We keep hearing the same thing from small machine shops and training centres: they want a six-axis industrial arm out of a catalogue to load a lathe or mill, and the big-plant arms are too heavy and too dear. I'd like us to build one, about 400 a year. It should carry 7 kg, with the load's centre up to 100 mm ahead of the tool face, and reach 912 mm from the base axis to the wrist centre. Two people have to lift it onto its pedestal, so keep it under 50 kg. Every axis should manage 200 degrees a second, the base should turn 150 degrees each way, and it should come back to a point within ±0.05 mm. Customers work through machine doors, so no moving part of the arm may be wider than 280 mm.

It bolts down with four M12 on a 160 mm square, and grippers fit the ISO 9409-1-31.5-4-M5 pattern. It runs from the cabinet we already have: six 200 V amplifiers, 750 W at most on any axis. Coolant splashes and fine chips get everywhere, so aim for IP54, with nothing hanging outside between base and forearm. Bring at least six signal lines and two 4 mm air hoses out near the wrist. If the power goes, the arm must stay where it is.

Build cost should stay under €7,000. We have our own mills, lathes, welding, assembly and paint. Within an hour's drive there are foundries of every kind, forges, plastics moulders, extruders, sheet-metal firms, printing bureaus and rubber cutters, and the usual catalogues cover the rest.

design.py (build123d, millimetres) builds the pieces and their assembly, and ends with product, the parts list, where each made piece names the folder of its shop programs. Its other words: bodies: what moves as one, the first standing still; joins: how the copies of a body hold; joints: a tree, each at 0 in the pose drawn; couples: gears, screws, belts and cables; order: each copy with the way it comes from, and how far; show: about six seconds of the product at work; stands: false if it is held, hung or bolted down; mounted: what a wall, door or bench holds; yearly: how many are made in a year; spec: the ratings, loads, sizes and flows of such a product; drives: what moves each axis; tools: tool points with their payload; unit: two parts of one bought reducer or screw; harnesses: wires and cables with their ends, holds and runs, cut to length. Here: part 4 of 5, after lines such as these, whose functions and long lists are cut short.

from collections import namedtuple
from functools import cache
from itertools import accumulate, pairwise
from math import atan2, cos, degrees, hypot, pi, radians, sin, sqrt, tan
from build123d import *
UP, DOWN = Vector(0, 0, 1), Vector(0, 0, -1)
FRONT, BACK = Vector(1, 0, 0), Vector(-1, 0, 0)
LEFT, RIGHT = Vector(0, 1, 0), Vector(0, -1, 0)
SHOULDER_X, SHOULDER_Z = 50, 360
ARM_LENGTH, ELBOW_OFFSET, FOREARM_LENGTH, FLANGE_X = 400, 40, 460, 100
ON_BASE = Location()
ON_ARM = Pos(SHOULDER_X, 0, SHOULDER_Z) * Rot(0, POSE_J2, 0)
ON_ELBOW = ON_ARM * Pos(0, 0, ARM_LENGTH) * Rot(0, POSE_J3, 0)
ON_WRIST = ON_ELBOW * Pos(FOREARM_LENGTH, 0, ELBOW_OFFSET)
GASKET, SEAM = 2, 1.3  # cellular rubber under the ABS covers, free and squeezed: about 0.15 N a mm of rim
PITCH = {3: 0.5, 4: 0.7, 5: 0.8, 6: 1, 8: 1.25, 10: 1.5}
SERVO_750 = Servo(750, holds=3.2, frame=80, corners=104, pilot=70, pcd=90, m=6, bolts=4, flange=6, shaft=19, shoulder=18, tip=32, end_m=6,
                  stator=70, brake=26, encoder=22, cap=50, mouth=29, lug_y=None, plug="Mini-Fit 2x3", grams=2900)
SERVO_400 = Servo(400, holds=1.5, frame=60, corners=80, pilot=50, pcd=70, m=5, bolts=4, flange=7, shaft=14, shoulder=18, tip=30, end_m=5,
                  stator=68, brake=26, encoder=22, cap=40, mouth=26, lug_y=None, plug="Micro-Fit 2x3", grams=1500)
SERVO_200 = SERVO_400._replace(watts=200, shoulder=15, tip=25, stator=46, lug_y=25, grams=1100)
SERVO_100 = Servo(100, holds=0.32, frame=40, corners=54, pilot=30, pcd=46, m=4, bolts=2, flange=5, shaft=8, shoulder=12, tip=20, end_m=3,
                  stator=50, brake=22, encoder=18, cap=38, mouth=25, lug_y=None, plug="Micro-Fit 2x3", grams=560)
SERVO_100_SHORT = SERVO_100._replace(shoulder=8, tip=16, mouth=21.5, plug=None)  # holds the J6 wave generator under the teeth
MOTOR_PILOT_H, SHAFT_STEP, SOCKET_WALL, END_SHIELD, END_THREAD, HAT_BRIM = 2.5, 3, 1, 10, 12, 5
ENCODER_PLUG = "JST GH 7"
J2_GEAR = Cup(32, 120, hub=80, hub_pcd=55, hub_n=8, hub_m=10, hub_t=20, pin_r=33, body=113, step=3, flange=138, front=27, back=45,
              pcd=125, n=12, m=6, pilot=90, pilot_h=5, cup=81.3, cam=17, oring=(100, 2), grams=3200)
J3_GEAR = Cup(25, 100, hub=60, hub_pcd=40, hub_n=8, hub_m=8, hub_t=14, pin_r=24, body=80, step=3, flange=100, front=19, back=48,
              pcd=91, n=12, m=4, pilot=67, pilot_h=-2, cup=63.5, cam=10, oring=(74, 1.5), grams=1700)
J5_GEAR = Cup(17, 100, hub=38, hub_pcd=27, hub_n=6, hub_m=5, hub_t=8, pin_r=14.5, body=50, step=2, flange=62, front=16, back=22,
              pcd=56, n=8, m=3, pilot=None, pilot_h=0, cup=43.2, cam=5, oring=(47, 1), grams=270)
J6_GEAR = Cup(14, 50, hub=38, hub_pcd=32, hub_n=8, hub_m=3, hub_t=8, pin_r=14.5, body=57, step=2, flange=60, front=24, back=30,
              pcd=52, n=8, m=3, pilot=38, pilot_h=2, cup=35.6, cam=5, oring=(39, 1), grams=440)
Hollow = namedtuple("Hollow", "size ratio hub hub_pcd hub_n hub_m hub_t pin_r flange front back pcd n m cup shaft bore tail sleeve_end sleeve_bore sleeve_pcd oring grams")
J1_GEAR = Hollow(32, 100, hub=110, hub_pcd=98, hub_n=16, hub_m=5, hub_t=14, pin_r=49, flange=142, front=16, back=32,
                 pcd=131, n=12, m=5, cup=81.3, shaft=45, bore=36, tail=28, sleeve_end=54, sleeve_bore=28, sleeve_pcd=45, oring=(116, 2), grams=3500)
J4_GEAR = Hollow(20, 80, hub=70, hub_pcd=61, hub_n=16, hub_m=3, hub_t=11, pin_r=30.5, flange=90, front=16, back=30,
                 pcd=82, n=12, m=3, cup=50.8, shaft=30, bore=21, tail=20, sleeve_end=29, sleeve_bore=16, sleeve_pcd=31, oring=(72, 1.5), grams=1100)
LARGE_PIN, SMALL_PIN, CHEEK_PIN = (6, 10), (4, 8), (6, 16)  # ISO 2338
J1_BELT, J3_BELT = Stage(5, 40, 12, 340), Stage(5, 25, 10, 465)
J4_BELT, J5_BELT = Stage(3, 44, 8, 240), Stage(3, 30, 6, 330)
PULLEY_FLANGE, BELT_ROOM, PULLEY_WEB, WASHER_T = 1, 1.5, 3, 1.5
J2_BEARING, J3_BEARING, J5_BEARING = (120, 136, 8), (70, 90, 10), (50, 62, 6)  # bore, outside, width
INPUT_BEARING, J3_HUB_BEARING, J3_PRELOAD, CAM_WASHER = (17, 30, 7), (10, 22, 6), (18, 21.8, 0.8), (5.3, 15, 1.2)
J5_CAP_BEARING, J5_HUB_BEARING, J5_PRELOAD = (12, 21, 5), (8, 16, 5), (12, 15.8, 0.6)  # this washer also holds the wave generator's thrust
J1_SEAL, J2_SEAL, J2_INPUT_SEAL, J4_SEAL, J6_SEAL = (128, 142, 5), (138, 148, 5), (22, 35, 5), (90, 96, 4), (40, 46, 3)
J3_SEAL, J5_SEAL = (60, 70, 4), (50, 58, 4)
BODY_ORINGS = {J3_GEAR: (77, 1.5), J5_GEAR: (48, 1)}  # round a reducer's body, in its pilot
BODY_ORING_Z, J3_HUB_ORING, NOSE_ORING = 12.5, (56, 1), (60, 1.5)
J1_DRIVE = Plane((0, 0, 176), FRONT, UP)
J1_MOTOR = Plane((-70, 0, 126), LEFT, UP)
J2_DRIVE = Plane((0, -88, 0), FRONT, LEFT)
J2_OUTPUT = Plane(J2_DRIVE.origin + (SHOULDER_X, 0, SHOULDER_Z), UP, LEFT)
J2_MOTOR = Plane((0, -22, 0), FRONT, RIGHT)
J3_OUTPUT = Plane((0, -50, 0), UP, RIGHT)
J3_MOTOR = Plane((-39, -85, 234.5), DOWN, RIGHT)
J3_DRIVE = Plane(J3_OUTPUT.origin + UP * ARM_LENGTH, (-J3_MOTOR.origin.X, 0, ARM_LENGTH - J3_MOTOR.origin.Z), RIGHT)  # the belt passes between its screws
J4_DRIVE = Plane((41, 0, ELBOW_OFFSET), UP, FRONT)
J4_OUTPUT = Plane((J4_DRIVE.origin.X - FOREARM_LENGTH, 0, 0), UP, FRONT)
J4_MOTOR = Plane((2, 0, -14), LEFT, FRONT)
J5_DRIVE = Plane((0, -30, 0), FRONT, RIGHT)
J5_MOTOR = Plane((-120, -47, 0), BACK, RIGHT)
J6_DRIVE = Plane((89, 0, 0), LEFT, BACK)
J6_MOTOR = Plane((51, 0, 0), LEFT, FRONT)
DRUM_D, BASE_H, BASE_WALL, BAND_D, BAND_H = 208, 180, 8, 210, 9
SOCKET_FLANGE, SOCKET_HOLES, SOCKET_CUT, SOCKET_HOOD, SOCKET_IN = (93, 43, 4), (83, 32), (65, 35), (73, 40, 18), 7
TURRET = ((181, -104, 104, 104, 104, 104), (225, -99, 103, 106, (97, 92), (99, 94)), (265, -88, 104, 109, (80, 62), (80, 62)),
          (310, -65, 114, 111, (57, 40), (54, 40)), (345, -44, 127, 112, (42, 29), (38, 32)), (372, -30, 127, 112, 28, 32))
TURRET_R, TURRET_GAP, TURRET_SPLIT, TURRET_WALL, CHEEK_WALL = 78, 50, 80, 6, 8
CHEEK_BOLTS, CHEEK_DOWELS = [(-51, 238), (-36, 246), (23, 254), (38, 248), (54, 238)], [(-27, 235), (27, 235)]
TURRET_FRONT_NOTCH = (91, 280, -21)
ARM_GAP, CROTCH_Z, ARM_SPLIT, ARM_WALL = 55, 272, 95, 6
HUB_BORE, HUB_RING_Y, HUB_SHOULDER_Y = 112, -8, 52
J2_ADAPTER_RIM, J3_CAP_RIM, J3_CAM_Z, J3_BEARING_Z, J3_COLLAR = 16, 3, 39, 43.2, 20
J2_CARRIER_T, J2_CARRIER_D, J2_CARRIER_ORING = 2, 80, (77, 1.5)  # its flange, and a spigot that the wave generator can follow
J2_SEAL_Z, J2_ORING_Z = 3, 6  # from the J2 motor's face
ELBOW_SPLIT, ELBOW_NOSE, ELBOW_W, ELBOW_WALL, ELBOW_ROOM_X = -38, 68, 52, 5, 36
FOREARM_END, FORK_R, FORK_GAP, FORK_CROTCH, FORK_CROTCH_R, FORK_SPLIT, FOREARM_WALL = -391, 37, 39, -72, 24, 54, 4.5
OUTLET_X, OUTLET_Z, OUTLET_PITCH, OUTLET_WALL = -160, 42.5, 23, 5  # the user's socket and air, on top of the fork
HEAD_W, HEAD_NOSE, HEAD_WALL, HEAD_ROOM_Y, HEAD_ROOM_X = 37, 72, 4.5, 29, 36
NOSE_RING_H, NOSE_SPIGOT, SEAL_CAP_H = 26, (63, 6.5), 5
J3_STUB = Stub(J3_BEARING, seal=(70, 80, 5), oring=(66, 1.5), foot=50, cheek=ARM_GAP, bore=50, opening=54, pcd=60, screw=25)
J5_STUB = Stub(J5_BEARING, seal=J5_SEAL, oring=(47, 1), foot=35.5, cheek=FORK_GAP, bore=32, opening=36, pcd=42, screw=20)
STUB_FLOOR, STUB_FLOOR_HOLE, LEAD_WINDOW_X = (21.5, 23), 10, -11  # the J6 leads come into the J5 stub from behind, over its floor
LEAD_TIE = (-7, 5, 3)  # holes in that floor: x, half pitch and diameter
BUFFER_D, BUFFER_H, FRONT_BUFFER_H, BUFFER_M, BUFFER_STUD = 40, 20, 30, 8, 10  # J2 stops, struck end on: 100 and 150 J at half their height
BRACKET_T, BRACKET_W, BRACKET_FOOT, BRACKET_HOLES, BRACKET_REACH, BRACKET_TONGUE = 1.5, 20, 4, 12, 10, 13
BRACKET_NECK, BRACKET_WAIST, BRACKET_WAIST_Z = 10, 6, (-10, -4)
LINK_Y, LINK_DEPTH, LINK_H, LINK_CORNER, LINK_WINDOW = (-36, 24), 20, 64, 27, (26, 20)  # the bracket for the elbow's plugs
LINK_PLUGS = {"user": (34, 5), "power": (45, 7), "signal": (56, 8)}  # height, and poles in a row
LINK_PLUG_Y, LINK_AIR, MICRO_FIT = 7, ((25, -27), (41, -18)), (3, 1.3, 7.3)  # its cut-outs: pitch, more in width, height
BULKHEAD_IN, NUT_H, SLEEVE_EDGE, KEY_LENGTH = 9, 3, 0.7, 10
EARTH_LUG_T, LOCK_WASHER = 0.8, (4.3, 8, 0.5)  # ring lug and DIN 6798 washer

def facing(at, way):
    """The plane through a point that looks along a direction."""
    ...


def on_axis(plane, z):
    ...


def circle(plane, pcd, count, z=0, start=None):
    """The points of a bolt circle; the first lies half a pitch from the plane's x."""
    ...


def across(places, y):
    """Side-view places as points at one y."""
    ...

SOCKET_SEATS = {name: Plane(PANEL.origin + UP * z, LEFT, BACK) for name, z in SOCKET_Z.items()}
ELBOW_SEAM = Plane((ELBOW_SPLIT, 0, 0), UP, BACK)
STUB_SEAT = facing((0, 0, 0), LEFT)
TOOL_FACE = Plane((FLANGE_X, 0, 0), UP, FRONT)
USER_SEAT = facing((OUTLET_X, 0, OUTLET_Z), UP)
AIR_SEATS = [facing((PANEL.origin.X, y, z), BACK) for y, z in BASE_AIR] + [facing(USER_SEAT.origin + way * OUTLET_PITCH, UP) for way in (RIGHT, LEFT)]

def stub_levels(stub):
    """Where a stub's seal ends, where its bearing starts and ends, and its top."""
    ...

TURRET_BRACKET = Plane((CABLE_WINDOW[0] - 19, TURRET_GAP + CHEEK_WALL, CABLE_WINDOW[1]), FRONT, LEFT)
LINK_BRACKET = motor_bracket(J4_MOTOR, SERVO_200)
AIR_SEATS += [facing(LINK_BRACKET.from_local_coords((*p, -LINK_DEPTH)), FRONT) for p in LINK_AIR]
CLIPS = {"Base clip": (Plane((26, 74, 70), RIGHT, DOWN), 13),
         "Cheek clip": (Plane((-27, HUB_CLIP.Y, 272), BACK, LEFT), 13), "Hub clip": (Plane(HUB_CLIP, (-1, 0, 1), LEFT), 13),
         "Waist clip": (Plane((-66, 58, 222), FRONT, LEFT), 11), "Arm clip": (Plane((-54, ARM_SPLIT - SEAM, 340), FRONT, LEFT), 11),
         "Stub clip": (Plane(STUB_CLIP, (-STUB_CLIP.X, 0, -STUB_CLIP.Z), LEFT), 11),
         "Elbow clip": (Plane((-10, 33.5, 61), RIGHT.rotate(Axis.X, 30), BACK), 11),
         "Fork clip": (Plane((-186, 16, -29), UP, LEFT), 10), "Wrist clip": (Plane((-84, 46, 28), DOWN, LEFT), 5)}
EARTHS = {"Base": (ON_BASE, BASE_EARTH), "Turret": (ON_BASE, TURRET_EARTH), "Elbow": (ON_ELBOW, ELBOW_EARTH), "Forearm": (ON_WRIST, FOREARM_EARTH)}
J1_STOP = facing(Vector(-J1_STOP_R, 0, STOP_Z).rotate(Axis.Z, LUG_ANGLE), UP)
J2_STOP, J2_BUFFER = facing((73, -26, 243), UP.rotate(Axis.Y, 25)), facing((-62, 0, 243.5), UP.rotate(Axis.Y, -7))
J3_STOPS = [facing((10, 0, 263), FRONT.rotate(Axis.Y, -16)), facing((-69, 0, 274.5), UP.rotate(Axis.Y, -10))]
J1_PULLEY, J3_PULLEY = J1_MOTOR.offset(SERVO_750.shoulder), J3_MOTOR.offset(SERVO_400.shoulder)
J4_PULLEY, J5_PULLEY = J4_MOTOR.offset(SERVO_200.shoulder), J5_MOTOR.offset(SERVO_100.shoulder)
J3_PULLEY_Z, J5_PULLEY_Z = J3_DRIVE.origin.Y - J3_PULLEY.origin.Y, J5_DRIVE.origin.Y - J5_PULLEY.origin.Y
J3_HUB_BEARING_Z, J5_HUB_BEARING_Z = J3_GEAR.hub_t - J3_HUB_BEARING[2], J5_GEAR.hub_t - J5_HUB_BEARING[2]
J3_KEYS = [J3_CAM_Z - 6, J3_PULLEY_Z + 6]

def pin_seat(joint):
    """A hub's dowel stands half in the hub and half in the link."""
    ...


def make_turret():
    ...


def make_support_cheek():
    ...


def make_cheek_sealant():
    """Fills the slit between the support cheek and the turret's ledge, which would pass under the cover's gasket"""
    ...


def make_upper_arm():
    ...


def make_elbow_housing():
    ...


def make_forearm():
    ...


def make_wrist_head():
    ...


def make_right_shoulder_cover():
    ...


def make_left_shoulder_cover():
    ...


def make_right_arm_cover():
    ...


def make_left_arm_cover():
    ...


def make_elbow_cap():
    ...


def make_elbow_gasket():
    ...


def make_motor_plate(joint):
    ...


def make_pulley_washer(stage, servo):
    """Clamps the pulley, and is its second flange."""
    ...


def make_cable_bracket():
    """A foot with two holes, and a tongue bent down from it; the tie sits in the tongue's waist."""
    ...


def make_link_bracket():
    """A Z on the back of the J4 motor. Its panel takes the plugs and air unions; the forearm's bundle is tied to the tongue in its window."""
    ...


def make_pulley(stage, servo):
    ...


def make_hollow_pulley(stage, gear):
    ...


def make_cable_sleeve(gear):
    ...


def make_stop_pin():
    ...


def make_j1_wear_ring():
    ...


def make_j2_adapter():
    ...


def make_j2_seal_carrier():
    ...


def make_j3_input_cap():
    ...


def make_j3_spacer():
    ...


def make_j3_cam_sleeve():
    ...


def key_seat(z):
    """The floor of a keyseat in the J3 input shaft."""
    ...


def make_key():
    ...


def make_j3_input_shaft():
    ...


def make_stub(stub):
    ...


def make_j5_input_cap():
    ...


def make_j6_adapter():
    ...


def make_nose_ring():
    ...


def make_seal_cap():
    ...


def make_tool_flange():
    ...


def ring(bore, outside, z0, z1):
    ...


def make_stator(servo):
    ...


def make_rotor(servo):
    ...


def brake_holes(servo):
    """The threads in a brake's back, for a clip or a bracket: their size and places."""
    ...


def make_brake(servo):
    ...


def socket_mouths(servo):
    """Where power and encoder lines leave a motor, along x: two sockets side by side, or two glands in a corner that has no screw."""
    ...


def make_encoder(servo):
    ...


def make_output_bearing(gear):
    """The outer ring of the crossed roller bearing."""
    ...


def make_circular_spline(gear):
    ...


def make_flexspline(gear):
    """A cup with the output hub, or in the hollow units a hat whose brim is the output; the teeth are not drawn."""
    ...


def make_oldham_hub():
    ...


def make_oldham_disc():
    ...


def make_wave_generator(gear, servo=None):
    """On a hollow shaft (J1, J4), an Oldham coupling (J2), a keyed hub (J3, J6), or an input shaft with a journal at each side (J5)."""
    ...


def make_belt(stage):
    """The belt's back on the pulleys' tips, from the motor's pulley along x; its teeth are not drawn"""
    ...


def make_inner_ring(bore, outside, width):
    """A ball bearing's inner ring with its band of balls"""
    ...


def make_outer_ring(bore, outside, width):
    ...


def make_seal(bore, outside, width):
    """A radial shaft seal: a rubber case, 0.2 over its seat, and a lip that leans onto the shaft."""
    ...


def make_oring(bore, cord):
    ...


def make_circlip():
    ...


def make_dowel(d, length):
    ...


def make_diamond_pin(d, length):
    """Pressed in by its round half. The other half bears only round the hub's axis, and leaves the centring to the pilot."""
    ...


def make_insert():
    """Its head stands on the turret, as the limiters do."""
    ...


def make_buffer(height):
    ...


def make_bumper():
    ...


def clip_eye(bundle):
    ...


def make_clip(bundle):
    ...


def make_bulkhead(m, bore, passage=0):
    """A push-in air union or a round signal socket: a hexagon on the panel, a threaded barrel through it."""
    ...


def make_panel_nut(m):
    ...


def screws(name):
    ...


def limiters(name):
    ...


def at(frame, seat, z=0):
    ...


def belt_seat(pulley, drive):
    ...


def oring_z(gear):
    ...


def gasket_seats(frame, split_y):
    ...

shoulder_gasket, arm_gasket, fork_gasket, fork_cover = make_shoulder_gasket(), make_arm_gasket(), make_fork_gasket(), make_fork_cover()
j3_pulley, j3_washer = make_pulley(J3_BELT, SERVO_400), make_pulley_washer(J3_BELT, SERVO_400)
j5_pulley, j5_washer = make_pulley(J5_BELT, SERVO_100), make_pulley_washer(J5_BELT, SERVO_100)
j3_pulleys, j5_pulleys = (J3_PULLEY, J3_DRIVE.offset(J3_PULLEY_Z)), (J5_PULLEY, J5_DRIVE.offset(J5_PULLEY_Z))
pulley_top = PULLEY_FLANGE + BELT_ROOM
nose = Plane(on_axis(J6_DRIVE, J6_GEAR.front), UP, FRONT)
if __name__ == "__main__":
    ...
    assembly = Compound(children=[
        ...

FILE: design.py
        at(ON_BASE, TURRET_BRACKET) * make_cable_bracket(),  # Cable bracket-1
        at(ON_ELBOW, LINK_BRACKET) * make_link_bracket(),  # Link bracket-1
        at(ON_BASE, J2_BUFFER) * make_buffer(BUFFER_H),  # Buffer-1
        at(ON_BASE, J2_STOP) * make_buffer(FRONT_BUFFER_H),  # Front buffer-1
        at(ON_BASE, J1_STOP) * make_stop_pin(),  # Stop pin-1
        *[at(ON_ARM, seat) * make_bumper() for seat in J3_STOPS],  # J3 bumper
        *[at(frame, seat, EARTH_LUG_T) * ring(*LOCK_WASHER[:2], 0, LOCK_WASHER[2]) for frame, seat in EARTHS.values()],  # Earth lock washer
        *limiters("Cover limiter"),  # Cover limiter
        *limiters("Fork limiter"),  # Fork limiter
        *limiters("Dimple limiter"),  # Dimple limiter
        *[at(frame, pin_seat(joint)) * make_diamond_pin(*LARGE_PIN) for joint, frame in (("J1", ON_BASE), ("J2", ON_BASE), ("J3", ON_ELBOW))],  # Hub dowel
        *[at(frame, pin_seat(joint)) * make_dowel(*SMALL_PIN) for joint, frame in (("J4", ON_ELBOW), ("J5", ON_WRIST), ("J6", ON_WRIST))],  # Wrist dowel
        at(ON_BASE, CLIPS["Base clip"][0]) * make_clip(CLIPS["Base clip"][1]),  # Base clip-1
        at(ON_BASE, CLIPS["Cheek clip"][0]) * make_clip(CLIPS["Cheek clip"][1]),  # Cheek clip-1
        at(ON_ARM, CLIPS["Hub clip"][0]) * make_clip(CLIPS["Hub clip"][1]),  # Hub clip-1
        at(ON_ARM, CLIPS["Waist clip"][0]) * make_clip(CLIPS["Waist clip"][1]),  # Waist clip-1
        at(ON_ARM, CLIPS["Arm clip"][0]) * make_clip(CLIPS["Arm clip"][1]),  # Arm clip-1
        at(ON_ELBOW, CLIPS["Stub clip"][0]) * make_clip(CLIPS["Stub clip"][1]),  # Stub clip-1
        at(ON_ELBOW, CLIPS["Elbow clip"][0]) * make_clip(CLIPS["Elbow clip"][1]),  # Elbow clip-1
        at(ON_WRIST, CLIPS["Fork clip"][0]) * make_clip(CLIPS["Fork clip"][1]),  # Fork clip-1
        at(ON_WRIST, CLIPS["Wrist clip"][0]) * make_clip(CLIPS["Wrist clip"][1]),  # Wrist clip-1

        at(ON_BASE, J1_MOTOR) * make_stator(SERVO_750),  # J1 stator-1
        at(ON_BASE, J1_MOTOR) * make_rotor(SERVO_750),  # J1 rotor-1
        at(ON_BASE, J1_MOTOR) * make_brake(SERVO_750),  # J1 brake-1
        at(ON_BASE, J1_MOTOR) * make_encoder(SERVO_750),  # J1 encoder-1
        at(ON_BASE, J1_MOTOR) * make_motor_plate("J1"),  # J1 motor plate-1
        at(ON_BASE, J1_PULLEY) * make_pulley(J1_BELT, SERVO_750),  # J1 motor pulley-1
        at(ON_BASE, J1_PULLEY, pulley_top + J1_BELT.width) * make_pulley_washer(J1_BELT, SERVO_750),  # J1 washer-1
        at(ON_BASE, belt_seat(J1_PULLEY, J1_DRIVE)) * make_belt(J1_BELT),  # J1 belt-1
        at(ON_BASE, J1_DRIVE, -J1_GEAR.tail - PULLEY_WEB) * make_hollow_pulley(J1_BELT, J1_GEAR),  # J1 input pulley-1
        at(ON_BASE, J1_DRIVE) * make_wave_generator(J1_GEAR),  # J1 wave generator-1
        at(ON_BASE, J1_DRIVE) * make_circular_spline(J1_GEAR),  # J1 circular spline-1
        at(ON_BASE, J1_DRIVE) * make_flexspline(J1_GEAR),  # J1 flexspline-1
        at(ON_BASE, J1_DRIVE) * make_output_bearing(J1_GEAR),  # J1 output bearing-1
        at(ON_BASE, J1_DRIVE, oring_z(J1_GEAR)) * make_oring(*J1_GEAR.oring),  # J1 O ring-1
        at(ON_BASE, facing((0, 0, TURRET[0][0] + J1_SEAL[2]), DOWN)) * make_seal(*J1_SEAL),  # J1 seal-1
        Pos(0, 0, BASE_H) * make_j1_wear_ring(),  # J1 wear ring-1
        at(ON_BASE, J1_DRIVE) * make_cable_sleeve(J1_GEAR),  # J1 sleeve-1
        ON_BASE * make_turret(),  # Turret-1
        ON_BASE * make_support_cheek(),  # Support cheek-1
        ON_BASE * make_cheek_sealant(),  # Cheek sealant-1
        *[at(ON_BASE, facing(p, LEFT)) * make_dowel(*CHEEK_PIN) for p in across(CHEEK_DOWELS, TURRET_GAP - 8.5)],  # Dowel
        *[seat * shoulder_gasket for seat in gasket_seats(ON_BASE, TURRET_SPLIT)],  # Shoulder gasket
        ON_BASE * make_right_shoulder_cover(),  # Right shoulder cover-1
        ON_BASE * make_left_shoulder_cover(),  # Left shoulder cover-1
        at(ON_BASE, facing(*across([TURRET_FRONT_NOTCH], -TURRET_SPLIT), LEFT)) * make_insert(),  # Insert-1

        at(ON_ARM, J2_MOTOR) * make_stator(SERVO_750),  # J2 stator-1
        at(ON_ARM, J2_MOTOR) * make_rotor(SERVO_750),  # J2 rotor-1
        at(ON_ARM, J2_MOTOR) * make_brake(SERVO_750),  # J2 brake-1
        at(ON_ARM, J2_MOTOR) * make_encoder(SERVO_750),  # J2 encoder-1
        at(ON_ARM, J2_DRIVE) * make_j2_adapter(),  # J2 adapter-1
        at(ON_ARM, J2_MOTOR) * make_j2_seal_carrier(),  # J2 seal carrier-1
        at(ON_ARM, J2_MOTOR, J2_ORING_Z) * make_oring(*J2_CARRIER_ORING),  # Carrier O ring-1
        at(ON_ARM, J2_MOTOR, J2_SEAL_Z) * make_seal(*J2_INPUT_SEAL),  # J2 input seal-1
        at(ON_ARM, J2_DRIVE) * make_wave_generator(J2_GEAR, SERVO_750),  # J2 wave generator-1
        at(ON_ARM, J2_DRIVE) * make_oldham_disc(),  # J2 Oldham disc-1
        at(ON_ARM, J2_DRIVE) * make_oldham_hub(),  # J2 Oldham hub-1
        at(ON_ARM, J2_DRIVE) * make_circular_spline(J2_GEAR),  # J2 circular spline-1
        at(ON_BASE, J2_OUTPUT) * make_flexspline(J2_GEAR),  # J2 flexspline-1
        at(ON_ARM, J2_DRIVE) * make_output_bearing(J2_GEAR),  # J2 output bearing-1
        at(ON_ARM, J2_DRIVE, oring_z(J2_GEAR)) * make_oring(*J2_GEAR.oring),  # J2 O ring-1
        at(ON_BASE, facing((SHOULDER_X, -TURRET_GAP, SHOULDER_Z), RIGHT)) * make_seal(*J2_SEAL),  # J2 seal-1
        at(ON_ARM, facing(LEFT * HUB_SHOULDER_Y, LEFT)) * make_inner_ring(*J2_BEARING),  # J2 inner ring-1
        at(ON_ARM, facing(LEFT * HUB_SHOULDER_Y, LEFT)) * make_outer_ring(*J2_BEARING),  # J2 outer ring-1
        ON_ARM * make_upper_arm(),  # Upper arm-1
        *[seat * arm_gasket for seat in gasket_seats(ON_ARM, ARM_SPLIT)],  # Arm gasket
        ON_ARM * make_right_arm_cover(),  # Right arm cover-1
        ON_ARM * make_left_arm_cover(),  # Left arm cover-1

        at(ON_ARM, J3_MOTOR) * make_stator(SERVO_400),  # J3 stator-1
        at(ON_ARM, J3_MOTOR) * make_rotor(SERVO_400),  # J3 rotor-1
        at(ON_ARM, J3_MOTOR) * make_brake(SERVO_400),  # J3 brake-1
        at(ON_ARM, J3_MOTOR) * make_encoder(SERVO_400),  # J3 encoder-1
        at(ON_ARM, J3_MOTOR) * make_motor_plate("J3"),  # J3 motor plate-1
        *[at(ON_ARM, seat) * j3_pulley for seat in j3_pulleys],  # J3 pulley
        *[at(ON_ARM, seat, pulley_top + J3_BELT.width) * j3_washer for seat in j3_pulleys],  # J3 washer
        at(ON_ARM, belt_seat(J3_PULLEY, J3_DRIVE)) * make_belt(J3_BELT),  # J3 belt-1
        at(ON_ARM, J3_DRIVE) * make_j3_input_cap(),  # J3 input cap-1
        at(ON_ARM, J3_DRIVE) * make_j3_input_shaft(),  # J3 input shaft-1
        *[at(ON_ARM, J3_DRIVE) * key_seat(z).location * make_key() for z in J3_KEYS],  # Key
        at(ON_ARM, J3_DRIVE, J3_BEARING_Z) * make_inner_ring(*INPUT_BEARING),  # Input inner ring-1
        at(ON_ARM, J3_DRIVE, J3_BEARING_Z) * make_outer_ring(*INPUT_BEARING),  # Input outer ring-1
        at(ON_ARM, J3_DRIVE, J3_HUB_BEARING_Z) * make_inner_ring(*J3_HUB_BEARING),  # J3 hub inner ring-1
        at(ON_ARM, J3_DRIVE, J3_HUB_BEARING_Z) * make_outer_ring(*J3_HUB_BEARING),  # J3 hub outer ring-1
        at(ON_ARM, J3_DRIVE, J3_HUB_BEARING_Z) * ring(*J3_PRELOAD[:2], -J3_PRELOAD[2], 0),  # J3 wave washer-1
        at(ON_ARM, J3_DRIVE, J3_HUB_BEARING_Z) * ring(*CAM_WASHER[:2], -CAM_WASHER[2], 0),  # J3 cam washer-1
        at(ON_ARM, J3_DRIVE) * make_j3_cam_sleeve(),  # J3 cam sleeve-1
        at(ON_ARM, J3_DRIVE) * make_j3_spacer(),  # J3 spacer-1
        at(ON_ARM, J3_DRIVE, J3_BEARING_Z) * make_circlip(),  # Bore circlip-1
        at(ON_ARM, J3_DRIVE) * make_wave_generator(J3_GEAR, SERVO_400),  # J3 wave generator-1
        at(ON_ARM, J3_DRIVE) * make_circular_spline(J3_GEAR),  # J3 circular spline-1
        at(ON_ELBOW, J3_OUTPUT) * make_flexspline(J3_GEAR),  # J3 flexspline-1
        at(ON_ARM, J3_DRIVE) * make_output_bearing(J3_GEAR),  # J3 output bearing-1
        at(ON_ARM, J3_DRIVE, oring_z(J3_GEAR)) * make_oring(*J3_GEAR.oring),  # J3 O ring-1
        at(ON_ARM, J3_DRIVE, BODY_ORING_Z) * make_oring(*BODY_ORINGS[J3_GEAR]),  # J3 body O ring-1
        at(ON_ELBOW, J3_OUTPUT, 0.4 * J3_HUB_ORING[1]) * make_oring(*J3_HUB_ORING),  # J3 hub O ring-1
        at(ON_ARM, facing(on_axis(J3_DRIVE, J3_GEAR.step + J3_SEAL[2]), LEFT)) * make_seal(*J3_SEAL),  # J3 seal-1
        at(ON_ELBOW, STUB_SEAT) * make_stub(J3_STUB),  # J3 stub-1
        at(ON_ELBOW, STUB_SEAT, J3_STUB.foot + 0.4 * J3_STUB.oring[1]) * make_oring(*J3_STUB.oring),  # J3 stub O ring-1
        at(ON_ELBOW, facing(LEFT * stub_levels(J3_STUB)[0], RIGHT)) * make_seal(*J3_STUB.seal),  # J3 stub seal-1
        at(ON_ELBOW, STUB_SEAT, stub_levels(J3_STUB)[1]) * make_inner_ring(*J3_BEARING),  # J3 inner ring-1
        at(ON_ELBOW, STUB_SEAT, stub_levels(J3_STUB)[1]) * make_outer_ring(*J3_BEARING),  # J3 outer ring-1
        ON_ELBOW * make_elbow_housing(),  # Elbow housing-1
        at(ON_ELBOW, ELBOW_SEAM, -SEAM) * make_elbow_gasket(),  # Elbow gasket-1
        ON_ELBOW * make_elbow_cap(),  # Elbow cap-1

        at(ON_ELBOW, J4_MOTOR) * make_stator(SERVO_200),  # J4 stator-1
        at(ON_ELBOW, J4_MOTOR) * make_rotor(SERVO_200),  # J4 rotor-1
        at(ON_ELBOW, J4_MOTOR) * make_brake(SERVO_200),  # J4 brake-1
        at(ON_ELBOW, J4_MOTOR) * make_encoder(SERVO_200),  # J4 encoder-1
        at(ON_ELBOW, J4_MOTOR) * make_motor_plate("J4"),  # J4 motor plate-1
        at(ON_ELBOW, J4_PULLEY) * make_pulley(J4_BELT, SERVO_200),  # J4 motor pulley-1
        at(ON_ELBOW, J4_PULLEY, pulley_top + J4_BELT.width) * make_pulley_washer(J4_BELT, SERVO_200),  # J4 washer-1
        at(ON_ELBOW, belt_seat(J4_PULLEY, J4_DRIVE)) * make_belt(J4_BELT),  # J4 belt-1
        at(ON_ELBOW, J4_DRIVE, -J4_GEAR.tail - PULLEY_WEB) * make_hollow_pulley(J4_BELT, J4_GEAR),  # J4 input pulley-1
        at(ON_ELBOW, J4_DRIVE) * make_wave_generator(J4_GEAR),  # J4 wave generator-1
        at(ON_ELBOW, J4_DRIVE) * make_circular_spline(J4_GEAR),  # J4 circular spline-1
        at(ON_WRIST, J4_OUTPUT) * make_flexspline(J4_GEAR),  # J4 flexspline-1
        at(ON_WRIST, J4_OUTPUT) * make_output_bearing(J4_GEAR),  # J4 output bearing-1
        at(ON_WRIST, J4_OUTPUT, oring_z(J4_GEAR)) * make_oring(*J4_GEAR.oring),  # J4 O ring-1
        at(ON_ELBOW, facing((ELBOW_NOSE, 0, ELBOW_OFFSET), BACK)) * make_seal(*J4_SEAL),  # J4 seal-1
        at(ON_WRIST, J4_OUTPUT) * make_cable_sleeve(J4_GEAR),  # J4 sleeve-1
        ON_WRIST * make_forearm(),  # Forearm-1
        *[seat * fork_gasket for seat in gasket_seats(ON_WRIST, FORK_SPLIT)],  # Fork gasket
        *[ON_WRIST * Rot(turn, 0, 0) * fork_cover for turn in (0, 180)],  # Fork cover
        at(ON_WRIST, USER_SEAT) * make_bulkhead(12, 8.3),  # User socket-1
        at(ON_WRIST, USER_SEAT, -OUTLET_WALL) * make_panel_nut(12),  # Socket nut-1

        at(ON_WRIST, J5_MOTOR) * make_stator(SERVO_100),  # J5 stator-1
        at(ON_WRIST, J5_MOTOR) * make_rotor(SERVO_100),  # J5 rotor-1
        at(ON_WRIST, J5_MOTOR) * make_brake(SERVO_100),  # J5 brake-1
        at(ON_WRIST, J5_MOTOR) * make_encoder(SERVO_100),  # J5 encoder-1
        at(ON_WRIST, J5_MOTOR) * make_motor_plate("J5"),  # J5 motor plate-1
        *[at(ON_WRIST, seat) * j5_pulley for seat in j5_pulleys],  # J5 pulley
        *[at(ON_WRIST, seat, pulley_top + J5_BELT.width) * j5_washer for seat in j5_pulleys],  # J5 washer
        at(ON_WRIST, belt_seat(J5_PULLEY, J5_DRIVE)) * make_belt(J5_BELT),  # J5 belt-1
        at(ON_WRIST, J5_DRIVE) * make_wave_generator(J5_GEAR, SERVO_100),  # J5 wave generator-1
        at(ON_WRIST, J5_DRIVE) * make_circular_spline(J5_GEAR),  # J5 circular spline-1
        at(ON_WRIST, J5_DRIVE) * make_flexspline(J5_GEAR),  # J5 flexspline-1
        at(ON_WRIST, J5_DRIVE) * make_output_bearing(J5_GEAR),  # J5 output bearing-1
        at(ON_WRIST, J5_DRIVE, oring_z(J5_GEAR)) * make_oring(*J5_GEAR.oring),  # J5 O ring-1
        at(ON_WRIST, J5_DRIVE) * make_j5_input_cap(),  # J5 input cap-1
        at(ON_WRIST, J5_DRIVE, J5_GEAR.back) * make_inner_ring(*J5_CAP_BEARING),  # J5 cap inner ring-1
        at(ON_WRIST, J5_DRIVE, J5_GEAR.back) * make_outer_ring(*J5_CAP_BEARING),  # J5 cap outer ring-1
        at(ON_WRIST, J5_DRIVE, J5_HUB_BEARING_Z) * make_inner_ring(*J5_HUB_BEARING),  # J5 hub inner ring-1
        at(ON_WRIST, J5_DRIVE, J5_HUB_BEARING_Z) * make_outer_ring(*J5_HUB_BEARING),  # J5 hub outer ring-1
        at(ON_WRIST, J5_DRIVE, J5_HUB_BEARING_Z) * ring(*J5_PRELOAD[:2], -J5_PRELOAD[2], 0),  # J5 wave washer-1
        at(ON_WRIST, J5_DRIVE, BODY_ORING_Z) * make_oring(*BODY_ORINGS[J5_GEAR]),  # J5 body O ring-1
        at(ON_WRIST, facing(RIGHT * (HEAD_W - J5_SEAL[2]), RIGHT)) * make_seal(*J5_SEAL),  # J5 seal-1
        at(ON_WRIST, STUB_SEAT) * make_stub(J5_STUB),  # J5 stub-1
        at(ON_WRIST, STUB_SEAT, J5_STUB.foot + 0.4 * J5_STUB.oring[1]) * make_oring(*J5_STUB.oring),  # J5 stub O ring-1
        at(ON_WRIST, facing(LEFT * stub_levels(J5_STUB)[0], RIGHT)) * make_seal(*J5_STUB.seal),  # J5 stub seal-1
        at(ON_WRIST, STUB_SEAT, stub_levels(J5_STUB)[1]) * make_inner_ring(*J5_BEARING),  # J5 inner ring-1
        at(ON_WRIST, STUB_SEAT, stub_levels(J5_STUB)[1]) * make_outer_ring(*J5_BEARING),  # J5 outer ring-1
        ON_WRIST * make_wrist_head(),  # Wrist head-1

        at(ON_WRIST, J6_MOTOR) * make_stator(SERVO_100_SHORT),  # J6 stator-1
        at(ON_WRIST, J6_MOTOR) * make_rotor(SERVO_100_SHORT),  # J6 rotor-1
        at(ON_WRIST, J6_MOTOR) * make_brake(SERVO_100_SHORT),  # J6 brake-1
        at(ON_WRIST, J6_MOTOR) * make_encoder(SERVO_100_SHORT),  # J6 encoder-1

        at(ON_WRIST, J6_DRIVE) * make_j6_adapter(),  # J6 adapter-1
        at(ON_WRIST, J6_DRIVE) * make_wave_generator(J6_GEAR, SERVO_100_SHORT),  # J6 wave generator-1
        at(ON_WRIST, J6_DRIVE) * make_circular_spline(J6_GEAR),  # J6 circular spline-1
        at(ON_WRIST, J6_DRIVE) * make_flexspline(J6_GEAR),  # J6 flexspline-1
        at(ON_WRIST, J6_DRIVE) * make_output_bearing(J6_GEAR),  # J6 output bearing-1
        at(ON_WRIST, J6_DRIVE, oring_z(J6_GEAR)) * make_oring(*J6_GEAR.oring),  # J6 O ring-1
        at(ON_WRIST, nose) * make_nose_ring(),  # Nose ring-1
        at(ON_WRIST, nose, NOSE_SPIGOT[1] / 2) * make_oring(*NOSE_ORING),  # Nose O ring-1
        at(ON_WRIST, nose, NOSE_RING_H - J6_SEAL[2]) * make_seal(*J6_SEAL),  # J6 seal-1
        at(ON_WRIST, nose, NOSE_RING_H) * make_seal_cap(),  # Seal cap-1
        at(ON_WRIST, TOOL_FACE) * make_tool_flange(),  # Tool flange-1

        *screws("J1 hub screw"),  # J1 hub screw
        *screws("J1 flange screw"),  # J1 flange screw
        *screws("J1 sleeve screw"),  # J1 sleeve screw
        *screws("J1 pulley screw"),  # J1 pulley screw
        *screws("J1 motor screw"),  # J1 motor screw
        *screws("J1 end screw"),  # J1 end screw
        *screws("J1 plate screw"),  # J1 plate screw
        *screws("Bottom plate screw"),  # Bottom plate screw
        *screws("Connector plate screw"),  # Connector plate screw
        *screws("Socket screw"),  # Socket screw
        *screws("Board screw"),  # Board screw
        *screws("Base earth screw"),  # Base earth screw
        *screws("Base clip screw"),  # Base clip screw
        *screws("J2 hub screw"),  # J2 hub screw
        *screws("J2 flange screw"),  # J2 flange screw
        *screws("J2 motor screw"),  # J2 motor screw
        *screws("J2 cam screw"),  # J2 cam screw
        *screws("Cheek screw"),  # Cheek screw
        *screws("J2 zero plug"),  # J2 zero plug
        *screws("Turret earth screw"),  # Turret earth screw
        *screws("Cheek clip screw"),  # Cheek clip screw
        *screws("Turret bracket screw"),  # Turret bracket screw
        *screws("Right shoulder screw"),  # Right shoulder screw
        *screws("Inner shoulder screw"),  # Inner shoulder screw
        *screws("Left shoulder screw"),  # Left shoulder screw
        *screws("Hub clip screw"),  # Hub clip screw
        *screws("J3 hub screw"),  # J3 hub screw
        *screws("J3 flange screw"),  # J3 flange screw
        *screws("J3 stub screw"),  # J3 stub screw
        *screws("J3 zero plug"),  # J3 zero plug
        *screws("J3 motor screw"),  # J3 motor screw
        *screws("J3 end screw"),  # J3 end screw
        *screws("J3 input screw"),  # J3 input screw
        *screws("J3 cam screw"),  # J3 cam screw
        *screws("J3 plate screw"),  # J3 plate screw
        *screws("Front bumper screw"),  # Front bumper screw
        *screws("Rear bumper screw"),  # Rear bumper screw
        *screws("Waist clip screw"),  # Waist clip screw
        *screws("Arm clip screw"),  # Arm clip screw
        *screws("Stub clip screw"),  # Stub clip screw
        *screws("Right arm screw"),  # Right arm screw
        *screws("Left arm screw"),  # Left arm screw
        *screws("J4 hub screw"),  # J4 hub screw
        *screws("J4 flange screw"),  # J4 flange screw
        *screws("J4 sleeve screw"),  # J4 sleeve screw
        *screws("J4 pulley screw"),  # J4 pulley screw
        *screws("J4 motor screw"),  # J4 motor screw
        *screws("J4 end screw"),  # J4 end screw
        *screws("J4 plate screw"),  # J4 plate screw
        *screws("Elbow bracket screw"),  # Elbow bracket screw
        *screws("Elbow clip screw"),  # Elbow clip screw
        *screws("Elbow earth screw"),  # Elbow earth screw
        *screws("Leak test plug"),  # Leak test plug
        *screws("Elbow cap screw"),  # Elbow cap screw
        *screws("J5 hub screw"),  # J5 hub screw
        *screws("J5 flange screw"),  # J5 flange screw
        *screws("J5 stub screw"),  # J5 stub screw
        *screws("J5 zero plug"),  # J5 zero plug
        *screws("J5 motor screw"),  # J5 motor screw
        *screws("J5 end screw"),  # J5 end screw
        *screws("J5 input screw"),  # J5 input screw
        *screws("J5 plate screw"),  # J5 plate screw
        *screws("Fork clip screw"),  # Fork clip screw
        *screws("Wrist clip screw"),  # Wrist clip screw
        *screws("Forearm earth screw"),  # Forearm earth screw
        *screws("Right fork screw"),  # Right fork screw
        *screws("Left fork screw"),  # Left fork screw
        *screws("Right dimple screw"),  # Right dimple screw
        *screws("Left dimple screw"),  # Left dimple screw
        *screws("J6 flange screw"),  # J6 flange screw
        *screws("J6 motor screw"),  # J6 motor screw
        *screws("J6 cam screw"),  # J6 cam screw
        *screws("Tool flange screw"),  # Tool flange screw
    ])


# ---------------------------------------------------------------- wiring
# The cabinet (230 V, 16 A) is left out. It feeds these rails through the two sockets on the base:
#   U, V, W  200 V from six servo amplifiers: 4.8 A for J1 and J2, 2.8 A for J3, 1.6 A for J4, 1.1 A for J5 and J6; three times that for 3 s
#   brakes   24 V from six switched outputs, 0.3 to 0.4 A each; without current the brakes hold
#   encoders 5 V, 0.15 A each, from the amplifiers, with an RS-485 pair; 3.6 V from the battery board keeps their turn counts
#   user     eight lines of 24 V, 0.5 A, and two air hoses, 6 bar, to the top of the fork
#   earth    one wire each to a stud on base, turret, elbow and forearm, and to each motor's case; J2's case earths the upper arm, and J6's,
#            on AWG18, the wrist head: 0.05 ohm of wire at most
# The stop buttons on cabinet and pendant open two contactors before the amplifiers, and the brakes' supply with them.
SERVOS = {"J1": SERVO_750, "J2": SERVO_750, "J3": SERVO_400, "J4": SERVO_200, "J5": SERVO_100, "J6": SERVO_100_SHORT}
MOTOR_SEATS = {"J1": at(ON_BASE, J1_MOTOR), "J2": at(ON_ARM, J2_MOTOR), "J3": at(ON_ARM, J3_MOTOR),
               "J4": at(ON_ELBOW, J4_MOTOR), "J5": at(ON_WRIST, J5_MOTOR), "J6": at(ON_WRIST, J6_MOTOR)}
PHASES = {750: ("AWG20", 4.8), 400: ("AWG22", 2.8), 200: ("AWG24", 1.6), 100: ("AWG24", 1.1)}
LINK_EARTH = "AWG18 PTFE flex green-yellow"
USER_COLOURS = ("white", "brown", "green", "yellow", "grey", "pink", "blue", "red")


def point(frame, p):
    return [round(v, 2) for v in (frame * Pos(Vector(p))).position]


def direction(frame, way):
    return [round(v, 6) for v in (frame * Pos(Vector(way))).position - frame.position]


def lead(frame, *points):
    return [point(frame, p) for p in points]


def end(on, by, frame, p, out, **more):
    return {"on": on, "by": by, "at": point(frame, p), "out": direction(frame, out), **more}


def motor_ends(joint):
    servo, seat = SERVOS[joint], MOTOR_SEATS[joint]
    plugs, row = ((servo.plug, ENCODER_PLUG), LEFT) if servo.plug else (("lead", "lead"), UP)
    return {f"{joint} {kind}": end(f"{joint} encoder-1", plug, seat, mouth.origin, mouth.x_dir, row=direction(seat, row))
            for kind, plug, mouth in zip(("power", "signal"), plugs, socket_mouths(servo))}


def breakout(frame, p, along):
    return {"at": point(frame, p), "along": direction(frame, Vector(along).normalized())}


def clipped(name, frame):
    seat, bundle = CLIPS[name]
    return {"by": f"{name}-1", "after": f"{name} screw-1", **breakout(at(frame, seat), clip_eye(bundle), LEFT)}


def tied(bracket, frame, seat, bundle):
    place = (BRACKET_REACH + BRACKET_T + bundle / 2, 0, sum(BRACKET_WAIST_Z) / 2)
    return {"tie": f"{bracket}-1", **breakout(at(frame, seat), place, UP)}


def axis_lines(joint):
    """Net, wire and current of an axis' six power lines and four supply lines to the encoder."""
    size, amps = PHASES[SERVOS[joint].watts]
    earth = LINK_EARTH if joint == "J6" else f"{size} PTFE flex green-yellow"
    return [*((f"{joint} {phase}", f"{size} PTFE flex 600 V {colour}", amps) for phase, colour in zip("UVW", ("red", "white", "black"))),
            ("PE", earth, 0), (f"{joint} BK+", "AWG26 PTFE flex brown", 0.4), (f"{joint} BK0", "AWG26 PTFE flex blue", 0.4),
            (f"{joint} 5V", "AWG26 PTFE flex red", 0.15), (f"{joint} 0V", "AWG26 PTFE flex black", 0.15),
            ("BAT+", "AWG28 PTFE flex orange", 0.001), ("BAT0", "AWG28 PTFE flex grey", 0.001)]


def pins(plug, first, count):
    return [(plug, str(first + k)) for k in range(count)]


def base_pins(k):
    return [*pins("power", 6 * k + 1, 6), *pins("signal", 5 * k + 1, 2), *pins("battery", 2 * k + 1, 2), *pins("signal", 5 * k + 3, 3)]


def motor_pins(joint):
    return [*pins(f"{joint} power", 1, 6), *pins(f"{joint} signal", 1, 7)]


def axis_wires(joint, sources, targets):
    return [[net, ".".join(a), ".".join(b), wire, amps] for (net, wire, amps), a, b in zip(axis_lines(joint), sources, targets)]


def data_pair(joint, sources, targets):
    cores = [[f"{joint} {net}", a[1], b[1], colour, 0.02] for net, colour, a, b in zip(("SD+", "SD-", "screen"), ("blue", "violet", "black"), sources[-3:], targets[-3:])]
    return {"kind": "2x0.14 screened twisted pair, PTFE robot cable", "d": 2.3, "from": sources[-1][0], "to": targets[-1][0], "cores": cores}


def wrist_links(out, harness, **more):
    """J6's flying leads meet the forearm's harness under the left fork cover.

    Motor power and encoder have a plug pair each, above and below the J5 motor. They hang between two clips, and are not fixed to the forearm
    """
    return {name: end("Forearm-1", plug, ON_WRIST, (-122, 53, z), out, row=direction(ON_WRIST, UP), mates=f"{harness}.{name}", **more)
            for name, plug, z in (("power link", "Micro-Fit 2x3", 25), ("signal link", "Micro-Fit 2x4", -25))}


def elbow_links(out, harness):
    """Arm and forearm part under the elbow cap, at three plug pairs and two air unions; the J4 belt comes off over the unplugged ends."""
    seat = at(ON_ELBOW, LINK_BRACKET, BRACKET_T / 2 - LINK_DEPTH)
    plugs = {f"elbow {name}": end("Link bracket-1", f"Micro-Fit 2x{poles}", seat, (height, LINK_PLUG_Y), out, row=direction(seat, LEFT),
                                  mates=f"{harness}.elbow {name}", fitted_in_place=True) for name, (height, poles) in LINK_PLUGS.items()}
    return plugs | {f"elbow air {k}": end(f"Air union-{k + 4}", "fitting", at(ON_ELBOW, AIR_SEATS[k + 3]), -out * BULKHEAD_IN, -out) for k in (1, 2)}


def sleeved(*via):
    """A run that a joint bends, or that lies in the closed arm: loose fine-stranded wires in a braided sleeve, which takes the rubbing."""
    return {"via": list(via), "cover": "braid"}


def coil(frame, plane, *rows):
    """Points round an axis, by angle, radius and height."""
    return lead(frame, *(circle(plane, 2 * r, 1, z, angle)[0] for angle, r, z in rows))


def user_wires(source, first_pin, target):
    return [[f"USER{k + 1}", f"{source}.{first_pin + k}", f"{target}.{k + 1}", f"AWG26 PTFE flex {colour}", 0.5] for k, colour in enumerate(USER_COLOURS)]


def hose(source, target):
    return {"kind": "PU hose 4x2", "d": 4, "from": source, "to": target}


def earth_end(link, on):
    seat = at(*EARTHS[link])
    return {f"{link.lower()} earth": end(on, "ring M4", seat, (0, 0, 0), FRONT, row=direction(seat, UP), after=f"{link} earth screw-1")}


def air_ends(frame, *numbers):
    return {f"air {k}": end(f"Air union-{k}", "fitting", at(frame, AIR_SEATS[k - 1]), DOWN * BULKHEAD_IN, DOWN) for k in numbers}


LINK_PINS = [*pins("power link", 1, 6), *pins("signal link", 1, 7)]
ELBOW_PINS = {joint: [*pins("elbow power", 6 * k + 1, 6), *pins("elbow signal", 7 * k + 1, 7)] for k, joint in enumerate(("J5", "J6"))}
ARM_AXES = [(joint, base_pins(k), ELBOW_PINS.get(joint, motor_pins(joint))) for k, joint in enumerate(SERVOS)]
FOREARM_AXES = [("J5", ELBOW_PINS["J5"], motor_pins("J5")), ("J6", ELBOW_PINS["J6"], LINK_PINS)]
HARNESSES = [{
    # Made and tested on the bench, threaded from the base outward, and then clipped and earthed.
    # The J1 belt comes off over its base end, with the two inserts out of their housings; the J2 motor is unplugged, unclipped and drawn out beside it.
    "name": "Arm", "after": "Turret bracket screw-1",
    "ends": {
        **{name.split()[0].lower(): end("Connector plate-1", "heavy-duty 42", seat.location, (10, 0, -SOCKET_IN), DOWN, drawn=f"{name}-1", amps=10, mm2=2.5,
                                        keyed="coding pins") for name, seat in SOCKET_SEATS.items()},
        "battery": {"board": "Battery board-1", "ref": "J1"},
        **earth_end("Base", "Base-1"), **earth_end("Turret", "Support cheek-1"), **earth_end("Elbow", "Elbow housing-1"), **air_ends(ON_BASE, 1, 2),
        **motor_ends("J1"), **motor_ends("J2"), **motor_ends("J3"), **motor_ends("J4"), **elbow_links(DOWN, "Forearm"),
    },
    "holds": {
        "panel": breakout(ON_BASE, (-104, 51, 88), (1, 0, -1)), "trunk": breakout(ON_BASE, (-78, 51, 66), (2, 0, -1)), "J1": breakout(ON_BASE, (4, 61, 62), FRONT),
        "base": clipped("Base clip", ON_BASE), "turret": tied("Cable bracket", ON_BASE, TURRET_BRACKET, 14), "cheek": clipped("Cheek clip", ON_BASE), "hub": clipped("Hub clip", ON_ARM),
        "J2": breakout(ON_ARM, (40, 86, 41), (3, 0, -1)), "waist": breakout(ON_ARM, (-48, 22, 125), UP), "pod": clipped("Waist clip", ON_ARM),
        "arm": clipped("Arm clip", ON_ARM), "stub": clipped("Stub clip", ON_ELBOW), "elbow": clipped("Elbow clip", ON_ELBOW),
    },
    "runs": [
        ["battery", 45, "panel"], ["air 1", 36, "panel"], ["air 2", 40, "panel"], ["signal", 100, [-122, 36, 138], [-118, 53, 116], "panel"], ["panel", 35, "trunk"],
        ["power", 90, [-120, 38, 58], "trunk"],
        # slack to draw the connector plate out and change the cells
        {"via": ["trunk", 205, [-62, 52, 56], [-38, 50, 36], [-14, 32, 28], [-8, 6, 36], [-14, 6, 62], [-20, 32, 70], [-14, 54, 64], "J1"], "cover": "ties"},
        ["J1", 22, "base"],
        ["J1", 100, [-30, 64, 46], [-54, 58, 26], "J1 power"], ["J1", 115, [-30, 64, 46], [-64, 54, 28], "J1 signal"], ["J1", 70, [22, 36, 62], "base earth"],
        # J1: half a turn round the axis, and up it. Wires, pairs and hoses lie loose and greased, with no sleeve, so that each twists by itself from clip to tie
        ["base", 490, *lead(ON_BASE, (60, 46, 56), (74, 8, 42), (60, -36, 28), (26, -48, 20), (4, -24, 22), (0, -2, 48), (0, 0, 120), (0, 0, 205), (0, 8, 231), (-1, 28, 242)), "turret"],
        ["turret", 55, "turret earth"],
        # J2: winds round the encoder's cap, and gives its slack to a loop in the left cheek
        ["turret", 108, [-2, 72, 250], [-6, 82, 280], [-22, 82, 298], "cheek"],
        sleeved("cheek", 295, [-37, 87, 238], [-14, 90, 207], [23, 90, 206], [42, 87, 238], [35, 84, 275], [18, 83, 310], [5, 82, 346], "hub"),
        ["hub", 82, *lead(ON_ARM, (-6, 90, 46), (20, 88, 47)), "J2"], ["J2", 72, *lead(ON_ARM, (58, 86, 10)), "J2 power"],
        ["J2", 52, *lead(ON_ARM, (54, 86, 33), (57, 86, 21), (51, 85, 11)), "J2 signal"],
        sleeved("hub", 160, *lead(ON_ARM, (-16, 81, 44), (-5, 68, 48), (-4, 50, 48), (-12, 30, 54), (-32, 20, 72)), "waist"),
        ["waist", 80, "J3 power"], ["waist", 85, "J3 signal"], sleeved("waist", 115, "pod", 130, "arm"),
        # J3: a coil round the left cover's guide winds from 1.1 to 1.8 turns, so the bundle bends and hardly twists; beyond the stub's clip nothing moves
        sleeved("arm", 325, *coil(ON_ARM, facing(UP * ARM_LENGTH, LEFT), (180, 35, 105), (210, 32, 108), (240, 30, 110),
                                  *((angle, 28, 128 - angle / 16) for angle in range(270, 660, 30)), (660, 26, 86), (690, 23, 84), (720, 21, 82)), "stub"),
        ["stub", 132, *lead(ON_ELBOW, (0, 78, -17), (-15, 69, -8), (-15, 58, 8), (-11, 47, 17), (-12, 37, 24)), "elbow"],
        ["elbow", 140, *lead(ON_ELBOW, (-32, 22, 68), (-54, 31, 44), (-74, 41, 8)), "J4 power"], ["elbow", 135, *lead(ON_ELBOW, (-34, 24, 70), (-60, 30, 46), (-74, 41, 4)), "J4 signal"],
        ["elbow", 48, "elbow earth"],
        ["elbow", 38, "elbow power"], ["elbow", 38, "elbow signal"], ["elbow", 40, "elbow user"], ["elbow", 82, "elbow air 1"], ["elbow", 62, "elbow air 2"],
    ],
    "wires": [*(wire for axis in ARM_AXES for wire in axis_wires(*axis)),
              ["PE", "power.42", "base earth.1", "1.5 mm2 green-yellow"],
              *(["PE", f"power.{pin}", to, LINK_EARTH] for pin, to in ((41, "turret earth.1"), (40, "elbow earth.1"), (39, "elbow power.13"))),
              *user_wires("signal", 31, "elbow user")],
    "cables": [*(data_pair(*axis) for axis in ARM_AXES), *(hose(f"air {k}", f"elbow air {k}") for k in (1, 2))],
}, {
    # Threaded from the fork back through the J4 sleeve; its contacts then snap into the elbow's three housings.
    "name": "Forearm", "after": "Elbow bracket screw-1",
    "ends": {
        **elbow_links(UP, "Arm"), **earth_end("Forearm", "Forearm-1"), **air_ends(ON_WRIST, 3, 4), **motor_ends("J5"), **wrist_links(BACK, "Wrist"),
        "user": end("Forearm-1", "M12 8", at(ON_WRIST, USER_SEAT), DOWN * BULKHEAD_IN, DOWN, drawn="User socket-1", fitted_in_place=True),
    },
    "holds": {"J4": tied("Link bracket", ON_ELBOW, LINK_BRACKET, 10), "fork": clipped("Fork clip", ON_WRIST)},
    "runs": [
        ["elbow power", 55, "J4"], ["elbow signal", 65, "J4"], ["elbow user", 45, "J4"], ["elbow air 2", 60, "J4"],
        ["elbow air 1", 56, *lead(ON_ELBOW, (-76, -23, 35), (-81, -13, 32), (-76, -4, 29)), "J4"],
        # J4: loose and greased as at J1, with one open turn in the forearm
        ["J4", 410, *lead(ON_ELBOW, (-20, 0, 36), (11, 0, 40), (75, 0, 40)),
         *coil(ON_WRIST, Plane.YZ, (0, 12, -355), (70, 24, -328), (140, 26, -300), (210, 26, -272), (280, 26, -240)), "fork"],
        ["fork", 45, "J5 power"], ["fork", 43, "J5 signal"], ["fork", 85, "power link"], ["fork", 70, "signal link"], ["fork", 38, "forearm earth"],
        ["fork", 75, "user"], ["fork", 90, "air 3"], ["fork", 65, "air 4"],
    ],
    "wires": [*(wire for axis in FOREARM_AXES for wire in axis_wires(*axis)), ["PE", "elbow power.13", "forearm earth.1", LINK_EARTH], *user_wires("elbow user", 1, "user")],
    "cables": [*(data_pair(*axis) for axis in FOREARM_AXES), *(hose(f"elbow air {k}", f"air {k + 2}") for k in (1, 2))],
}, {
    # The leads go ahead of the J6 drive through the head's neck and out of its side; the stub is slid over them, and they are tied to it.
    "name": "Wrist", "after": "J5 stub screw-1",
    "ends": {**wrist_links(FRONT, "Forearm", after="Wrist clip screw-1"), **motor_ends("J6")},
    "holds": {"wrist": clipped("Wrist clip", ON_WRIST), "head": {"tie": "J5 stub-1", **breakout(ON_WRIST, (LEAD_TIE[0], STUB_FLOOR[1] + 2.7, 0), FRONT)}},
    # J5: a turn through the hollow stub
    "runs": [["power link", 32, "wrist"], ["signal link", 65, "wrist"], sleeved("wrist", 145, *lead(ON_WRIST, (-50, 60, 18), (-15, 65, 8), (7, 55, 1), (11, 40, 0)), "head"),
             ["head", 29, "J6 power"], ["head", 37, "J6 signal"]],
    "wires": axis_wires("J6", LINK_PINS, motor_pins("J6")),
    "cables": [data_pair("J6", LINK_PINS, motor_pins("J6"))],
}]


# ---------------------------------------------------------------- product
GEARS = {"J1": J1_GEAR, "J2": J2_GEAR, "J3": J3_GEAR, "J4": J4_GEAR, "J5": J5_GEAR, "J6": J6_GEAR}
BELTS = {"J1": J1_BELT, "J3": J3_BELT, "J4": J4_BELT, "J5": J5_BELT}
WHITE, GREY = "#f3f3f5 paint", "#66717f paint"


def made(material, finish, *names):
    return {name: {"folder": name.lower().replace(" ", "_"), "material": material, "finish": finish} for name in names}


def threads(m, spots, way, depth, male=False, pitch=None):
    return [{"male": male, "d": m, "pitch": pitch or PITCH[m], "from": point(ON_BASE, p), "to": point(ON_BASE, p + way * depth)} for p in spots]


def servo_pieces(joint, servo):
    m, spots = brake_holes(servo)
    name = f"AC servo motor {servo.watts} W 200 V, {servo.frame} frame, with shaft seal, {servo.holds} N m brake 24 V and absolute encoder{'' if servo.plug else ', flying leads'} ({joint})"
    part = lambda share, finish, **more: {"bought": name, "material": "steel", "finish": finish, "grams": round(share * servo.grams), **more}
    return {f"{joint} stator": part(0.55, "black paint"),
            f"{joint} rotor": part(0.2, "steel", threads=threads(servo.end_m, [UP * servo.tip], DOWN, END_THREAD)),
            f"{joint} brake": part(0.2, "dark grey paint", threads=threads(m, spots, UP, 2 * m)),
            f"{joint} encoder": part(0.05, "#b02a22 plastic")}


def reducer_pieces(joint, gear):
    is_hollow = isinstance(gear, Hollow)
    kind = "hollow shaft" if is_hollow else "short cup" if gear is J5_GEAR else "high-torque cup"
    name = f"strain wave reducer size {gear.size}, {gear.ratio}:1, {kind} unit with crossed roller bearing" + " and Oldham coupling" * (gear is J2_GEAR)
    part = lambda share, finish, holes=(): {"bought": name, "material": "steel", "finish": finish, "grams": round(share * gear.grams), "threads": list(holes)}
    hub = threads(gear.hub_m, circle(Plane.XY, gear.hub_pcd, gear.hub_n), UP, gear.hub_t - 1.5)
    if is_hollow:
        output = threads(3, circle(Plane.XY, gear.sleeve_pcd, 3, gear.back), DOWN, HAT_BRIM)
        shaft = threads(3, circle(Plane.XY, (gear.shaft + gear.bore) / 2, 4, -gear.tail), UP, 7)
    else:
        output, shaft = hub, threads(3, [UP * (J5_PULLEY_Z + SERVO_100.tip - SERVO_100.shoulder)] * (joint == "J5"), DOWN, END_THREAD)
    spline, bearing, cup, cam = {"J3": (0.58, 0.13, 0.18, 0.11), "J6": (0.19, 0.52, 0.2, 0.09)}.get(joint, (0.35, 0.2, 0.25, 0.2))
    pieces = {f"{joint} circular spline": part(spline, "steel", hub if is_hollow else ()), f"{joint} output bearing": part(bearing, "blackened steel"),
              f"{joint} flexspline": part(cup, "steel", output), f"{joint} wave generator": part(cam, "steel", shaft)}
    if gear is J2_GEAR:
        pieces |= {"J2 wave generator": part(0.17, "steel"), "J2 Oldham disc": part(0.01, "steel"), "J2 Oldham hub": part(0.02, "steel")}
    return pieces | {f"{joint} O ring": {"bought": "ORING {}x{}".format(*gear.oring)}}


PIECES = {
    **made("aluminium A356", GREY, "Base"),
    **made("aluminium A356", WHITE, "Turret", "Support cheek", "Upper arm", "Elbow housing", "Forearm", "Wrist head"),
    **made("ABS", "#f3f3f5 plastic", "Right shoulder cover", "Left shoulder cover", "Right arm cover", "Left arm cover", "Fork cover", "Elbow cap"),
    **made("foam", "#dcdde1 rubber", "Shoulder gasket", "Arm gasket", "Fork gasket", "Elbow gasket"),  # soft closed-cell NBR
    **made("rubber NBR", "black rubber", "Bottom gasket", "Connector gasket"),
    **made("steel DC01", GREY, "Bottom plate", "Connector plate"),
    **made("steel DC01", "zinc steel", *(f"{joint} washer" for joint in BELTS)),
    **made("steel DC01", "black paint", "Cable bracket", "Link bracket"),
    **made("mild steel S235", "zinc steel", *(f"{joint} motor plate" for joint in BELTS)),
    **made("aluminium 6061-T6", "aluminium", "J1 motor pulley", "J1 input pulley", "J3 pulley", "J4 motor pulley", "J4 input pulley", "J5 pulley",
           "J2 adapter", "J2 seal carrier", "J3 input cap", "J5 input cap", "J6 adapter", "Nose ring"),
    **made("alloy steel 42CrMo4", "steel", "J3 input shaft"),
    **made("alloy steel 42CrMo4", "blackened steel", "Tool flange", "J3 stub", "J5 stub"),
    **made("steel C45", "blackened steel", "Seal cap", "J3 spacer", "J3 cam sleeve"),
    **made("structural steel S355", "zinc steel", "Stop pin"),
    **made("stainless steel 420", "steel", "J1 wear ring"),
    **made("acetal (POM)", "white plastic", "J1 sleeve", "J4 sleeve"),
    **made("FR4", "green", "Battery board"),
    **{name: piece for joint in SERVOS for name, piece in (servo_pieces(joint, SERVOS[joint]) | reducer_pieces(joint, GEARS[joint])).items()},
    **{f"{joint} belt": {"bought": f"toothed belt HTD {b.length}-{b.pitch}M-{b.width}", "material": "rubber", "finish": "black rubber"} for joint, b in BELTS.items()},
